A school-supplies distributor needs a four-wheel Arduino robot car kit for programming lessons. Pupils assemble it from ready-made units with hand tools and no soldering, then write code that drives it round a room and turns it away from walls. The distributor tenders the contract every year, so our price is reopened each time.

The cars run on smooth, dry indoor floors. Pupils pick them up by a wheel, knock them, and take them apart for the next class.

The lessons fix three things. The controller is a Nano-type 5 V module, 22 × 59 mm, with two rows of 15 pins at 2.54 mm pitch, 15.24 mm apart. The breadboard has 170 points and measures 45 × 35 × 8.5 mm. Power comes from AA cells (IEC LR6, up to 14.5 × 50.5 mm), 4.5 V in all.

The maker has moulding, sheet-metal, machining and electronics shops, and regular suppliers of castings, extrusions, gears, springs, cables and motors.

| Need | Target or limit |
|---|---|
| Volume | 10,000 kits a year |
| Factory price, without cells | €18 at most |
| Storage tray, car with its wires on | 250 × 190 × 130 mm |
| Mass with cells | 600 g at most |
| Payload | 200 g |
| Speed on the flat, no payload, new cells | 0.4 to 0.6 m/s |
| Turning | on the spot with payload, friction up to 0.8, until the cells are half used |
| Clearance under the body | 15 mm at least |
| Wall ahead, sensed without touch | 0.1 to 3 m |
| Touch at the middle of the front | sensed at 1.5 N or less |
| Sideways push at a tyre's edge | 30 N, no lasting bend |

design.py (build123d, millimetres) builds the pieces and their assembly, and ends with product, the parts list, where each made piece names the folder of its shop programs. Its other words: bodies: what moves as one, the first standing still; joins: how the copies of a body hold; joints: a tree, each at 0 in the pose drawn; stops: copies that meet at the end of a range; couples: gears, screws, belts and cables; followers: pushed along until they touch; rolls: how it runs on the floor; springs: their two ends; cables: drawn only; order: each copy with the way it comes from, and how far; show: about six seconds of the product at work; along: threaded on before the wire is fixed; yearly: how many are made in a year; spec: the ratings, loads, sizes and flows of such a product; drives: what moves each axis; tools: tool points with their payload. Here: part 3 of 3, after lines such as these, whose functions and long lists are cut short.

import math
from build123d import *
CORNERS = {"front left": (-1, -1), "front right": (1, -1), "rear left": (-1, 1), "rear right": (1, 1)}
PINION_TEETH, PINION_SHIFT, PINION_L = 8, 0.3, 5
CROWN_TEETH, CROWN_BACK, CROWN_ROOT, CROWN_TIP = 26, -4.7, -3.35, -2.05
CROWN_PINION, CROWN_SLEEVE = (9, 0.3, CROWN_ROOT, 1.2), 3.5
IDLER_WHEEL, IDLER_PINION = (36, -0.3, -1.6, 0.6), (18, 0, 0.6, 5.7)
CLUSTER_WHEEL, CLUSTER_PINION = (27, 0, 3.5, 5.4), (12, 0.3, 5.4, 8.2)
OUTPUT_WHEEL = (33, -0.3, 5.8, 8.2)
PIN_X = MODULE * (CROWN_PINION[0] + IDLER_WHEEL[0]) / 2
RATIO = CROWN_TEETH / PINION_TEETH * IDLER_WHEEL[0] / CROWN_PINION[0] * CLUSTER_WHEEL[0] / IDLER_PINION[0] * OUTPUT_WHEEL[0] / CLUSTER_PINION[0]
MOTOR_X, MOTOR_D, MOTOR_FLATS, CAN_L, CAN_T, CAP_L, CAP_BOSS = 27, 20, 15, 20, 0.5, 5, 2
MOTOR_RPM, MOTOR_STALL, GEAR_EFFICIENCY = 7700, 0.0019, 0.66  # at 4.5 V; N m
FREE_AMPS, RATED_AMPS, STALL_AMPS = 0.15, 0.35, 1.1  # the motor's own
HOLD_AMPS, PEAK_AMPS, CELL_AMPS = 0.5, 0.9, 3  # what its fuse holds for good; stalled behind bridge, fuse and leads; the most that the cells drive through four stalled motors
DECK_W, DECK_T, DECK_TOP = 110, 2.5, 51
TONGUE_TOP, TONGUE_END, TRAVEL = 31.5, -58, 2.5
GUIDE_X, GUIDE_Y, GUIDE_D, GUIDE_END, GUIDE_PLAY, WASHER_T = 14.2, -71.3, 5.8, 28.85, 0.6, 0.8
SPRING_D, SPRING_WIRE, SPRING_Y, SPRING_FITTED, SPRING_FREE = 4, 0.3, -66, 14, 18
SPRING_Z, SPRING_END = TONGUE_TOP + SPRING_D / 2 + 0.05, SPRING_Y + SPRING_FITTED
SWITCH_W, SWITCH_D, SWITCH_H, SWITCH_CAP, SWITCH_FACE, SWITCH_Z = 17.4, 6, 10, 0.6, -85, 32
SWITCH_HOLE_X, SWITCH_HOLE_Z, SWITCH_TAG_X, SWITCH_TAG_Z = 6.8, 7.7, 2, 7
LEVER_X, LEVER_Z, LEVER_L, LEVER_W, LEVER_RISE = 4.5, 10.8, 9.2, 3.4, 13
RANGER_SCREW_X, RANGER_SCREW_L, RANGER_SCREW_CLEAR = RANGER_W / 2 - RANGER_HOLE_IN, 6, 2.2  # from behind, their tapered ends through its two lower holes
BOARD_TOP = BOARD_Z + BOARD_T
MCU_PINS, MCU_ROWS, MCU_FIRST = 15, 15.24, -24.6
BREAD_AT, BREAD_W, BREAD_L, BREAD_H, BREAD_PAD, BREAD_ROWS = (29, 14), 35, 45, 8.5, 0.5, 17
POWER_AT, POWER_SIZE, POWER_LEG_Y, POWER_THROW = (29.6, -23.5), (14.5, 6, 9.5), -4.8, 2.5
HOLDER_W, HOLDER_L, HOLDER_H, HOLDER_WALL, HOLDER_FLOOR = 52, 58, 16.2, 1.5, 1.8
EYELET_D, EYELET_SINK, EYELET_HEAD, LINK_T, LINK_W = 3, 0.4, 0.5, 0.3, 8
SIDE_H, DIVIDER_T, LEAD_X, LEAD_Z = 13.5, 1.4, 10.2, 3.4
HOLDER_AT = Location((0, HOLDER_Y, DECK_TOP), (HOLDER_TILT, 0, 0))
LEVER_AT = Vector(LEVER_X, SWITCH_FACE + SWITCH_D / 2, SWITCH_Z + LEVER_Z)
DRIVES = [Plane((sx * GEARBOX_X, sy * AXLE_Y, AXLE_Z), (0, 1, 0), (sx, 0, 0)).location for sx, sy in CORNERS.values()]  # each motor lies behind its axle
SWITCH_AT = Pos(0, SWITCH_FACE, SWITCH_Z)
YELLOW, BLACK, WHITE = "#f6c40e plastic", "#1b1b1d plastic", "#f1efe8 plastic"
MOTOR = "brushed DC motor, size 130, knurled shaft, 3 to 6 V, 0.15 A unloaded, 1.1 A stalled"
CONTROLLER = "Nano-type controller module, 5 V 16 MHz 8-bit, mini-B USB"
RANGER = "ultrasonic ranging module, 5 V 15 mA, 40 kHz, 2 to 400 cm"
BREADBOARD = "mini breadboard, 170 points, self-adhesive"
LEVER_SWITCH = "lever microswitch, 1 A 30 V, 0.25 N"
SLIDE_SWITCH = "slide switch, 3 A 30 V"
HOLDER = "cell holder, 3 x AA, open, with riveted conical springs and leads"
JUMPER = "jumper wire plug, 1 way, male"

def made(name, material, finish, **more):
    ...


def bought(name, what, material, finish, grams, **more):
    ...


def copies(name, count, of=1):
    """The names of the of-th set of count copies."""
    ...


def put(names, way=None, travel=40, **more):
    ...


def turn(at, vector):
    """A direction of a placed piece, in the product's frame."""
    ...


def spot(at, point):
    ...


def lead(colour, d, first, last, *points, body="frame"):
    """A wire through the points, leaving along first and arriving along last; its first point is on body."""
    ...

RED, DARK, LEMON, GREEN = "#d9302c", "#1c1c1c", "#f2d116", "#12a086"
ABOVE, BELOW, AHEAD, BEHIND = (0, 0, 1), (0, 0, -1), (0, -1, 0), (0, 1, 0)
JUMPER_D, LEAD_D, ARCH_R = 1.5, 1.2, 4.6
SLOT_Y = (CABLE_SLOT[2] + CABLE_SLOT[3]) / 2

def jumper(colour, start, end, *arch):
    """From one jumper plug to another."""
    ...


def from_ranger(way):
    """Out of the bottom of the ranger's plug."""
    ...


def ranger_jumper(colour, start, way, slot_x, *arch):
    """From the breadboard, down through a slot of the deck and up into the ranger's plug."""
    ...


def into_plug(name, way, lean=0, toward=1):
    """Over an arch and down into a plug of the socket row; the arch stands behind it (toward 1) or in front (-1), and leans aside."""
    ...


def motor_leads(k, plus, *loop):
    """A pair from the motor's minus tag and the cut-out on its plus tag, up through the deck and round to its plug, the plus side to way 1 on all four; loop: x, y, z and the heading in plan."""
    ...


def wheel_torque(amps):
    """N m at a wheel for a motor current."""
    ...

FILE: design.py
def drive_parts(n):
    """Bodies, joints, couples, joins and steps of assembly of the n-th wheel."""
    (name, (sx, sy)), at = list(CORNERS.items())[n - 1], DRIVES[n - 1]
    one, two = lambda piece: f"{piece}-{n}", lambda piece: copies(piece, 2, n)
    out, tail = turn(at, (0, 0, 1)), turn(at, (1, 0, 0))
    inward, nose = [-v for v in out], [-v for v in tail]
    wheel, cluster, idler, crown, rotor = [f"{name} {part}" for part in ("wheel", "cluster", "idler", "crown", "rotor")]
    turning = [one("Motor rotor"), one("Motor commutator"), *copies("Motor winding", 3, n)]
    still = [one("Motor can"), one("Motor end cap"), *two("Motor magnet"), *two("Motor bush"), *two("Motor brush")]
    hinge = lambda body, x, axis=(1, 0, 0): {"name": body, "type": "hinge", "on": "frame", "moves": body, "at": spot(at, (x, 0, 0)), "axis": list(axis)}
    mesh = lambda follows, drive, ratio, a, b: {"follows": follows, "drive": drive, "ratio": ratio, "between": [one(a), one(b)]}
    return {
        "bodies": {wheel: [one("Output shaft"), one("Rim"), one("Tyre"), one("Wheel screw")], cluster: [one("Cluster gear")], idler: [one("Idler gear")],
                   crown: [one("Crown gear")], rotor: [*turning, one("Motor pinion")]},
        "joints": [hinge(wheel, 0), hinge(cluster, PIN_X), hinge(idler, 0), hinge(crown, PIN_X), hinge(rotor, MOTOR_X, tail)],
        "couples": [mesh(cluster, wheel, -OUTPUT_WHEEL[0] / CLUSTER_PINION[0], "Cluster gear", "Output shaft"),
                    mesh(idler, cluster, -CLUSTER_WHEEL[0] / IDLER_PINION[0], "Idler gear", "Cluster gear"),
                    mesh(crown, idler, -IDLER_WHEEL[0] / CROWN_PINION[0], "Crown gear", "Idler gear"),
                    mesh(rotor, crown, sx * CROWN_TEETH / PINION_TEETH, "Motor pinion", "Crown gear")],
        # Turning on the spot takes 0.02 N m a wheel, and 0.03 with the payload, for a second or two; four motors together get 0.035 from new cells
        "drives": [{"joint": wheel, "by": [one("Motor can"), one("Motor rotor")], "rated": wheel_torque(RATED_AMPS), "peak": wheel_torque(PEAK_AMPS), "speed": round(6 * MOTOR_RPM / RATIO)}],
        "joins": [[one("Gear pin"), one("Gearbox case"), "press"], [one("Motor pinion"), one("Motor rotor"), "press"], [one("Rim"), one("Output shaft"), "press"],
                  [one("Tyre"), one("Rim"), "press"],  # the tyre is stretched over the rim's ribs
                  [one("Motor strap"), one("Gearbox case"), "snap"],  # its eyes are pulled over the hooks of case and cover
                  *[[one("Nut plate"), bolt, "press"] for bolt in two("Motor bolt")],
                  *[[one("Motor capacitor"), tag, "solder"] for tag in two("Motor brush")],
                  [one("Thermal cutout"), one("Motor can"), "glue"], [one("Thermal cutout"), two("Motor brush")[0], "solder"]],
        "order": [
            {"group": f"{name} motor", "steps": [put(still + turning), put(one("Motor pinion"), nose, 10)]},
            {"group": f"{name} drive", "steps": [
                put(one("Gearbox case")), put(one("Gear pin"), out, 20), put(one("Crown gear"), out, 20), put(f"@{name} motor", out, 25),
                put(one("Idler gear"), out, 20), put(one("Cluster gear"), out, 20), put(one("Output shaft"), out, 35), put(one("Gearbox cover"), out, 25),
                put(two("Case screw"), out, 20), put(one("Motor strap"), tail, 30), put(one("Motor capacitor"), inward, 10),
                put(one("Thermal cutout"), turn(at, (0, 1, 0)), 10),
                put(one("Motor block"), inward, 15), put(two("Motor bolt"), out, 35), put(one("Nut plate"), inward, 15)]},
            {"group": f"{name} tyre and rim", "steps": [put(one("Rim")), put(one("Tyre"), out, 30)]}],
    }


ALL_DRIVES = [drive_parts(n) for n in (1, 2, 3, 4)]
of_drives = lambda key: [item for drive in ALL_DRIVES for item in drive[key]]
SWITCH_UNIT = ["Bumper switch-1", "Switch cap-1", "Switch key-1", *copies("Switch tag", 2)]
POWER_UNIT = ["Power switch-1", "Power knob-1", *copies("Power switch leg", 3)]
CONTROLLER_UNIT = ["Controller-1", *copies("Controller pin", 2 * MCU_PINS), "Processor-1", *copies("Processor leads", 4), "USB shell-1", "USB tongue-1", "Reset button-1",
                   *copies("Controller capacitor", 2), *copies("Controller resistor", 3), "Green indicator-1", *copies("Red indicator", 3), "ICSP header-1", *copies("ICSP pin", 6)]
BREAD_UNIT = ["Breadboard-1", "Breadboard pad-1", *copies("Breadboard clip", 2 * BREAD_ROWS)]
RANGER_UNIT = ["Ranger-1", *copies("Transducer", 2), *copies("Transducer cone", 2), *copies("Transducer mesh", 2), "Crystal-1", *copies("Ranger chip", 3), "Ranger header-1", *copies("Ranger pin", 4)]
HOLDER_UNIT = ["Cell holder-1", *copies("Cell link", 2), *copies("Cell tag", 2), *copies("Eyelet", 3), *copies("Spring eyelet", 3), *copies("Cell spring", 3)]
SOCKETS = [*copies("Lead socket", 4), "Cell socket-1", "Bumper socket-1", "Supply socket-1"]
PLUGS = [socket.replace("socket", "plug") for socket in SOCKETS]
SOLDERED = [*copies("Controller socket", 2), "Capacitor-1", "Red lamp-1", "Clear lamp-1", "Lamp resistor-1", *copies("Header pin", 8), *SOCKETS]
HOLDER_UP, HOLDER_AHEAD = turn(HOLDER_AT, ABOVE), turn(HOLDER_AT, AHEAD)
in_holder = lambda side, y: spot(HOLDER_AT, (side * LEAD_X, y, LEAD_Z))
switch_tag_at = lambda side: spot(SWITCH_AT, (side * SWITCH_TAG_X, SWITCH_D + 3, SWITCH_TAG_Z))

product = {
    "name": "Four-wheel Arduino robot car",
    "yearly": 10000,
    "pieces": {
        **made("Deck", "ABS", YELLOW), **made("Label", "PVC", "white plastic"),
        **made("Motor block", "aluminium 6061-T6", "aluminium"), **made("Nut plate", "TPU", "clear"),
        **made("Gearbox case", "ABS", YELLOW), **made("Gearbox cover", "ABS", YELLOW), **made("Motor strap", "TPU", "clear", flexible=True),
        **made("Motor pinion", "acetal (POM)", WHITE), **made("Crown gear", "PA6", WHITE), **made("Idler gear", "acetal (POM)", WHITE),
        **made("Cluster gear", "PA6", WHITE), **made("Output shaft", "acetal (POM)", WHITE),
        **made("Rim", "ABS", YELLOW), **made("Tyre", "rubber NR", "black rubber"),
        **made("Bumper", "ABS", BLACK), **made("Skid", "ABS", WHITE), **made("Bumper spring", "stainless steel 304", "stainless steel"),
        **made("Carrier board", "FR4", "#e39a1c plastic"), **made("Ranger foot", "ABS", BLACK),
        # Deck screws and motor bolts are bought with a locking patch
        "Deck screw": {"bought": "ISO7045 M3x6", "finish": "blackened steel"}, "Motor bolt": {"bought": "ISO7045 M3x30"},
        "Case screw": {"bought": "TAPPING 2.2x13"}, "Gear pin": {"bought": "ISO2338 2x18"}, "Wheel screw": {"bought": "TAPPING 2.2x7"},
        "Guide screw": {"bought": "TAPPING 2.9x8"}, "Switch screw": {"bought": "TAPPING 2.2x7"},
        "Holder screw": {"bought": "ISO10642 M3x10"}, "Holder nut": {"bought": "ISO10511 M3"}, "Cell": {"bought": "CELL AA", "finish": "#2b2b2d paint", "grams": 23},
        "Board screw": {"bought": "TAPPING 2.9x8"}, "Foot screw": {"bought": "TAPPING 2.2x7"},
        **bought("Guide washer", "large washer 3.2 x 9 x 0.8, ISO 7093", "steel DC01", "zinc steel", 0.35),
        **bought("Ranger screw", f"thread-forming pan head screw 2 x {RANGER_SCREW_L}, DIN 7500 C", "bolt steel 23MnB4", "zinc steel", 0.24,
                 threads=[{"male": True, "d": 2, "pitch": -0.4, "from": [0, 0, 0], "to": [0, 0, -RANGER_SCREW_L]}]),
        **bought("Cell holder", HOLDER, "PP", BLACK, 9.5), **bought("Cell link", HOLDER, "brass C260", "nickel", 0.3), **bought("Cell tag", HOLDER, "brass C260", "nickel", 0.15),
        **bought("Eyelet", HOLDER, "brass C260", "brass", 0.2), **bought("Spring eyelet", HOLDER, "brass C260", "brass", 0.2),
        **bought("Cell spring", HOLDER, "spring steel", "nickel", 0.2, flexible=True),
        **bought("Motor can", MOTOR, "steel DC01", "zinc steel", 5.4), **bought("Motor end cap", MOTOR, "PA6", BLACK, 0.8),
        **bought("Motor magnet", MOTOR, "ferrite", "dark grey paint", 2), **bought("Motor bush", MOTOR, "sintered bronze", "bronze", 0.15),
        **bought("Motor brush", MOTOR, "phosphor bronze", "copper", 0.05), **bought("Motor rotor", MOTOR, "electrical steel M400-50A", "steel", 4.6),
        **bought("Motor winding", MOTOR, "copper", "copper", 0.6), **bought("Motor commutator", MOTOR, "copper", "copper", 0.3),
        **bought("Motor capacitor", "ceramic capacitor 100 nF 50 V, radial", "ceramic", "#c98a3a paint", 0.1),
        **bought("Thermal cutout", "bimetal thermal cut-out, self-resetting, opens at 55 C, 2 A 12 V", "PA6", BLACK, 0.6),
        **bought("Bumper switch", LEVER_SWITCH, "PA6", BLACK, 1.3), **bought("Switch cap", LEVER_SWITCH, "PA6", WHITE, 0.1), **bought("Switch key", LEVER_SWITCH, "PA6", "#b3241c plastic", 0.01),

        **bought("Switch tag", LEVER_SWITCH, "brass C260", "brass", 0.02), **bought("Switch lever", LEVER_SWITCH, "stainless steel 304", "brass", 0.13),
        **bought("Controller socket", "socket strip, 15 way, 2.54 pitch, 5 high", "PBT-GF30", BLACK, 0.9),
        **bought("Controller", CONTROLLER, "FR4", "#2f6496 plastic", 3.9), **bought("Controller pin", CONTROLLER, "brass C260", "tin", 0.025),
        **bought("Processor", CONTROLLER, "epoxy", "#38383a plastic", 0.12), **bought("Processor leads", CONTROLLER, "copper", "tin", 0.02),
        **bought("USB shell", CONTROLLER, "steel DC01", "nickel", 0.7), **bought("USB tongue", CONTROLLER, "PBT-GF30", BLACK, 0.15),
        **bought("Reset button", CONTROLLER, "stainless steel 304", "nickel", 0.1), **bought("Controller capacitor", CONTROLLER, "ceramic", "#cbbfae plastic", 0.03),
        **bought("Controller resistor", CONTROLLER, "ceramic", "#d8d8dc plastic", 0.01),
        **bought("Green indicator", CONTROLLER, "epoxy", "#6fe86a plastic", 0.01), **bought("Red indicator", CONTROLLER, "epoxy", "#ff5a66 plastic", 0.01),
        **bought("ICSP header", CONTROLLER, "PBT-GF30", BLACK, 0.15), **bought("ICSP pin", CONTROLLER, "brass C260", "nickel", 0.03),
        **bought("Breadboard", BREADBOARD, "ABS", "#1f4396 plastic", 8.5), **bought("Breadboard pad", BREADBOARD, "foam", "#1b2f6b plastic", 0.3),
        **bought("Breadboard clip", BREADBOARD, "phosphor bronze", "nickel", 0.13, flexible=True),
        **bought("Power switch", SLIDE_SWITCH, "PA6", BLACK, 1.5), **bought("Power knob", SLIDE_SWITCH, "acetal (POM)", "#6d7072 plastic", 0.15),
        **bought("Power switch leg", SLIDE_SWITCH, "brass C260", "tin", 0.02),
        **bought("Capacitor", "electrolytic capacitor 220 uF 6.3 V, radial", "aluminium", BLACK, 0.4),
        **bought("Red lamp", "red LED, tall lens, 2 V 20 mA", "epoxy", "#e0201c plastic", 0.15), **bought("Clear lamp", "white LED, tall lens, 3 V 20 mA", "epoxy", "clear", 0.2),
        **bought("Lamp resistor", "resistor 1k 0.25 W, axial", "ceramic", "#8a5a3a paint", 0.2), **bought("Bumper resistor", "resistor 470R 0.25 W, axial", "ceramic", "#c9a67e paint", 0.2),
        **bought("Header pin", "header pin 0.64 square, 3 A", "brass C260", "tin", 0.04), **bought("Jumper socket", "jumper wire plug, 1 way, female", "PA6", BLACK, 0.13),
        **bought("Jumper plug", JUMPER, "PA6", BLACK, 0.09), **bought("Jumper pin", JUMPER, "brass C260", "tin", 0.05),
        **bought("Lead socket", "keyed socket JST B2B-PH-K, 2 way, 2 A", "PA6", WHITE, 0.2), **bought("Lead plug", "keyed plug JST PHR-2, 2 way, 2 A", "PA6", WHITE, 0.15),
        **bought("Bumper socket", "keyed socket JST B3B-PH-K, 3 way, 2 A", "PA6", WHITE, 0.25), **bought("Bumper plug", "keyed plug JST PHR-3, 3 way, 2 A", "PA6", WHITE, 0.2),
        **bought("Supply socket", "keyed socket JST B4B-PH-K, 4 way, 2 A", "PA6", WHITE, 0.3), **bought("Supply plug", "keyed plug JST PHR-4, 4 way, 2 A", "PA6", WHITE, 0.25),
        **bought("Cell socket", "keyed socket JST B2B-XH-A, 2 way, 3 A", "PA6", WHITE, 0.35), **bought("Cell plug", "keyed plug JST XHP-2, 2 way, 3 A", "PA6", WHITE, 0.25),
        **bought("Ranger plug", "plug with a key rib, 4 way, 2.54 pitch, female", "PA6", BLACK, 0.55), **bought("Ranger header", RANGER, "PBT-GF30", BLACK, 0.1),
        **bought("Ranger", RANGER, "FR4", "#124a72 plastic", 4), **bought("Transducer", RANGER, "aluminium", "aluminium", 1.8),
        **bought("Transducer cone", RANGER, "ABS", "#0e0e0e plastic", 0.4), **bought("Transducer mesh", RANGER, "stainless steel 304", "stainless steel", 0.1),
        **bought("Crystal", RANGER, "steel DC01", "nickel", 0.5), **bought("Ranger chip", RANGER, "epoxy", BLACK, 0.13), **bought("Ranger pin", RANGER, "brass C260", "tin", 0.035),
    },
    "bodies": {
        "frame": ["Deck-1"],
        **{body: parts for drive in ALL_DRIVES for body, parts in drive["bodies"].items()},
        "bumper": ["Bumper-1", "Skid-1", *SWITCH_UNIT, *copies("Switch screw", 2)],
        "switch lever": ["Switch lever-1"],
        "power knob": ["Power knob-1"],
    },
    "joins": [
        *of_drives("joins"),
        ["Label-1", "Deck-1", "glue"], ["Skid-1", "Bumper-1", "glue"], ["Breadboard pad-1", "Carrier board-1", "glue"],
        *[[cell, "Cell holder-1", "snap"] for cell in copies("Cell", 3)],
        *[[part, "Carrier board-1", "solder"] for part in [*SOLDERED, *copies("Power switch leg", 3), *copies("Bumper resistor", 2)]],
        *[[plug, pin, "press"] for plug, pin in zip(copies("Jumper plug", 6), copies("Jumper pin", 6))],  # each pin comes latched in its housing
        *[[f"Jumper pin-{pin}", f"Breadboard clip-{clip}", "clamp"] for pin, clip in enumerate((10, 11, 28, 28, 27, 27), 1)],
        # These plugs and pins are held by their contact springs, all thirty of the controller's, and come off by hand
        *[[f"Controller pin-{k * MCU_PINS + end}", f"Controller socket-{k + 1}", "press"] for k in (0, 1) for end in (1, MCU_PINS)],
        *[[plug, socket, "press"] for plug, socket in zip(PLUGS, SOCKETS)],
        *[[socket, pin, "press"] for socket, pin in zip(copies("Jumper socket", 8), copies("Header pin", 8))],
        *[[pin, "Ranger plug-1", "press"] for pin in copies("Ranger pin", 4)],
    ],
    "joints": [
        *of_drives("joints"),
        {"name": "bumper", "type": "slide", "on": "frame", "moves": "bumper", "at": [0, GUIDE_Y, TONGUE_TOP], "axis": [0, 1, 0], "range": [0, TRAVEL]},
        {"name": "switch lever", "type": "hinge", "on": "bumper", "moves": "switch lever", "at": list(LEVER_AT), "axis": [0, -1, 0], "range": [0, LEVER_RISE]},
        {"name": "power", "type": "slide", "on": "frame", "moves": "power knob", "at": [*POWER_AT, BOARD_TOP + POWER_SIZE[2]], "axis": [1, 0, 0], "range": [-POWER_THROW, 0]},
    ],
    "stops": [
        *[{"joint": "bumper", "at": at, "between": ["Bumper-1", "Deck-1"]} for at in (0, TRAVEL)],
        *[{"joint": "power", "at": at, "between": ["Power knob-1", "Power switch-1"]} for at in (-POWER_THROW, 0)],
    ],
    "couples": of_drives("couples"),
    "followers": [{"joint": "switch lever", "between": ["Switch lever-1", "Deck-1"], "toward": -1}],
    "springs": [{"copy": "Bumper spring-1", "from": ["bumper", [0, SPRING_Y, SPRING_Z]], "to": ["frame", [0, SPRING_END, SPRING_Z]]}],
    "drives": of_drives("drives"),
    "rolls": {"along": [0, -1, 0], "wheels": [[f"{name} wheel", f"Tyre-{k + 1}"] for k, name in enumerate(CORNERS)]},
    "tools": [{"on": "Deck-1", "at": [0, 0, DECK_TOP], "payload_kg": 0.2}],
    # Supply rails
    #   VM, 4.5 V, under 3 A with four motors stalled on new cells, 4.5 A for a tenth of a second when all reverse at full speed: three AA cells > battery pair > plug J1 > resettable 2 A fuse F1 > slide switch SW1, which is the stop and cuts everything.
    #   +5V, 0.2 A: step-up converter U1, fed from its own output, so that it rides through the motors' dips; 330 uF carry the logic over 15 ms without cells.
    #   A resettable 0.35 A fuse F6 guards all that follows: the red and black link pair takes it to the controller, the other pair on to the breadboard.
    # Loads and inputs
    #   Motors: each has an interlocked bridge (U2 to U5, 4 A peak) that limits it to 1.24 A, a resettable 0.5 A fuse (F2 to F5) that carries the steering current but may not trip on one jammed wheel, a plug (J2 to J5), a 24 AWG pair and, on its can, a thermal cut-out in the plus lead for that case.
    #   All four are wired alike, the plus tag to way 1. The right bridges have their inputs crossed, since those drives face the other way.
    #   There are no brakes or encoders: a bridge brakes its motor by shorting it.
    #   Ranger: 5 V from plug J6; trigger (green) and echo (yellow) by way of two breadboard rows to A1 and A0.
    #   Bumper switch: plug J11; it pulls D12 low through the two resistors at the board's front edge.
    "cables": [
        jumper(RED, 0, 8, (-43.2, -18, 82), (-40.5, -15, 90.5), (-29, -7.5, 99.8), (-17, -1, 102.3), (-3, 6, 101.8), (10.5, 13, 96), (16.8, 16, 87.5)),
        jumper(DARK, 1, 9, (-44.2, -15.5, 82), (-42.3, -12, 91), (-29, -4, 102.7), (-17, 2, 106.3), (-4.5, 9, 105.8), (9, 16.5, 97.5), (14.4, 18.8, 87.5)),
        jumper(DARK, 2, 4, (-43.8, 12.7, 86), (-44.2, 13, 95.5), (-40.5, 14, 104.8), (-29, 15, 110), (-16, 15, 104), (-9.8, 13.5, 91), (-12, 11.6, 79)),
        jumper(RED, 3, 5, (-43.3, 15.3, 86), (-43.3, 15.8, 94), (-40, 16.5, 102.3), (-29, 17.5, 107.2), (-16, 17.5, 100.6), (-9.2, 16.5, 87), (-12, 14.3, 77.5)),
        ranger_jumper(LEMON, 10, 2, 3.3, (39.8, 17, 91), (27, 10, 105.3), (12.6, 0.5, 113.3), (0.3, -11, 112.8), (-4.8, -22.6, 105.8), (-2, -35.5, 92.6), (-0.3, -44, 81.8), (2, -47.5, 68)),
        jumper(LEMON, 11, 6, (37.8, 20, 90), (28, 18, 100.2), (17.8, 14, 105), (6.5, 9, 104.3), (-2.5, 2, 98.8), (-8, -6.5, 90.5), (-12.5, -15, 80.5)),
        ranger_jumper(GREEN, 12, 1, -3.3, (37.5, 14, 95.2), (30.5, 8, 105.8), (20, 0.5, 111.7), (10, -8, 112.8), (0.5, -16.5, 111.7), (-3.9, -26.5, 105), (-3.2, -39, 91.2), (-2.8, -45.5, 79.5), (-3.1, -47.8, 67)),
        jumper(GREEN, 13, 7, (34, 15.5, 94.5), (26.5, 14, 101.8), (17.7, 10.5, 105), (7.7, 5.5, 104), (-1, 0.5, 97), (-6, -4.5, 89.5), (-12, -12.5, 79)),
        lead(RED, LEAD_D, HOLDER_AHEAD, BELOW, in_holder(1, HOLDER_L - HOLDER_WALL - LINK_T), in_holder(1, HOLDER_L / 2), in_holder(1, 0), (9.5, 54, 55.6), (7.5, 45, 59.8), (2, 30, 61.8),
             (-6, 21, 63.3), (-9.5, 14, 65), (-7, 7, 66.8), (0.8, -1, 67), (9, -13, 65), (14.3, -21, 63.3), (17.5, -27.5, 65.3), *into_plug("cells", 0, 0.7)),
        lead(DARK, LEAD_D, HOLDER_AHEAD, BELOW, in_holder(-1, HOLDER_WALL), in_holder(-1, -1), (-10.2, 54, 55.6), (-10.2, 45, 59.8), (-10.5, 30, 61), (-11, 18, 61.8),
             (-10.3, 10, 63.3), (-6.8, 4, 65.3), (0, -3, 65.5), (8, -15, 63.8), (12.8, -22.5, 62.8), (16, -29.5, 65.3), *into_plug("cells", 1, -0.7)),
        lead(RED, LEAD_D, BELOW, BELOW, *from_ranger(0), (-5.5, -57.5, 38.8), (-8, -51, 40.6), (-9, SLOT_Y, 47), (-9.4, SLOT_Y + 0.5, 53), (-14.5, -46.5, 63.5), *into_plug("ranger", 0, 1.5, -1)),
        lead(DARK, LEAD_D, BELOW, BELOW, *from_ranger(3), (3, -65, 39), (-2, -69, 37.6), (-8.5, -65, 37.3), (-12, -57, 37.4), (-12.2, -50.5, 41), (-11, SLOT_Y - 1, 48), (-11.3, SLOT_Y - 1, 53),
             (-16, -52, 62), *into_plug("ranger", 3, -0.7, -1)),
        *motor_leads(0, GREEN, (-6.3, 2.3, 55.5, 100), (-8.3, 9, 58, 97), (-7.5, 19, 56.5, 75), (-2, 30, 54.5, 50), (7, 37, 53.4, 10), (15, 33, 52.4, -70), (16, 12, 52.2, -90), (14.5, -5, 52, -110),
                     (5, -11, 52, -175), (-4, -13.5, 53, -150), (-8.3, -19, 59, -105), (-10, -26, 62.5, -95)),
        *motor_leads(1, RED, (1.7, 1.5, 56, 70), (4.6, 5.5, 59.5, 80), (3.6, 11, 60, 110), (1.5, 16, 57.5, 90), (4, 21.5, 54.5, 30), (9.5, 21, 53, -50), (12, 13, 52.4, -90), (11, 0, 52.6, -100),
                     (7, -11, 55, -100), (7, -20, 60.2, -80), (9.5, -26, 62.5, -80)),
        *motor_leads(2, RED, (-5.8, 4.7, 54.8, 105), (-10, 9.8, 54.3, 160), (-15.5, 8, 53.2, 235), (-16.5, 1, 52.6, 280), (-11, -6, 53.5, 315), (-6, -12, 57, 295), (-3.8, -20, 60.5, 275), (-3.5, -26, 62.5, 270)),
        *motor_leads(3, RED, (0.6, 3.3, 54.4, 90), (0.8, 7, 55.9, 80), (2.6, 10.5, 55.6, 45), (6.4, 11.8, 55.3, -5), (10, 9.5, 55, -55), (11, 5, 55, -95), (9, -1, 55, -112), (5.5, -7, 56.2, -110), (3.7, -14, 58.3, -95), (3.5, -20, 60.4, -90), (3.5, -26, 62.5, -90)),
        lead(RED, LEAD_D, BEHIND, BELOW, switch_tag_at(1), (4, -71.5, 40), (9, -65, 41), (13, -57, 39), (11.5, -50, 41.5), (11, SLOT_Y, 47), (11, SLOT_Y, 53), (17, -48.5, 59), (22.5, -47.5, 63.5),
             *into_plug("bumper", 0, -0.7, -1), body="bumper"),
        lead(DARK, LEAD_D, BEHIND, BELOW, switch_tag_at(-1), (0.5, -71, 41.5), (6, -66, 42.8), (10, -58, 40), (9.3, -50.5, 42), (9, SLOT_Y - 1, 47), (9.3, SLOT_Y - 1, 53), (16, -50.5, 58.5), (23.5, -50.7, 63),
             *into_plug("bumper", 2, 0.7, -1), body="bumper"),
    ],
    "order": [
        *of_drives("order"),
        {"group": "bumper", "steps": [
            put("Bumper-1"), put("Skid-1", BELOW, 10), put([*SWITCH_UNIT, "Switch lever-1"], ABOVE, 25), put(copies("Switch screw", 2), BEHIND, 8), put("Bumper spring-1", ABOVE, 10)]},
        {"group": "ranger", "steps": [
            put("Ranger foot-1"), put(RANGER_UNIT, ABOVE, 25), put(copies("Ranger screw", 2), BEHIND, 8), put("Ranger plug-1", BELOW, 12)]},
        {"group": "carrier", "steps": [
            put("Carrier board-1"), put(SOLDERED, ABOVE, 20), put(POWER_UNIT, ABOVE, 20), put(copies("Bumper resistor", 2), AHEAD, 8)]},
        put("Deck-1"), put(copies("Holder nut", 2), BELOW, 10),
        put("@ranger", ABOVE, 15), put(copies("Foot screw", 2), BELOW, 25),
        put("@bumper", BELOW, 30), put(copies("Guide washer", 2), BELOW, 10), put(copies("Guide screw", 2), BELOW, 15),
        *[step for k, name in enumerate(CORNERS, 1) for step in (put(f"@{name} drive", BELOW), put(f"Deck screw-{k}", ABOVE, 15))],
        put(HOLDER_UNIT, HOLDER_UP, 20), put(copies("Holder screw", 2), HOLDER_UP, 30),
        put("@carrier", ABOVE, 30), put(copies("Board screw", 4), ABOVE, 25), put(PLUGS, ABOVE, 15),
        put(CONTROLLER_UNIT, ABOVE, 20), put(BREAD_UNIT, ABOVE, 20),
        *[put(socket, ABOVE, 20) for socket in copies("Jumper socket", 8)],
        *[put([plug, pin], ABOVE, 20) for plug, pin in zip(copies("Jumper plug", 6), copies("Jumper pin", 6))],
        *[put(part, (sx, 0, 0), 40) for k, (name, (sx, sy)) in enumerate(CORNERS.items(), 1) for part in (f"@{name} tyre and rim", f"Wheel screw-{k}")],
        put(copies("Cell", 3), HOLDER_UP, 20), put("Label-1", ABOVE, 4),
    ],
    "show": [
        {"move": {"power": -POWER_THROW}, "seconds": 0.3},
        {"move": {"power": 0}, "seconds": 0.3},
        {"light": True, "seconds": 0.3},
        {"move": {"roll": 240}, "seconds": 2},
        {"move": {"bumper": TRAVEL}, "seconds": 0.4},
        {"move": {"bumper": 0, "roll": -60}, "seconds": 2},
        {"move": {"roll": 0}, "seconds": 0.8},
    ],
    "spec": {"grams": 500, "volts": 4.5, "size": [167, 220, None]},
}
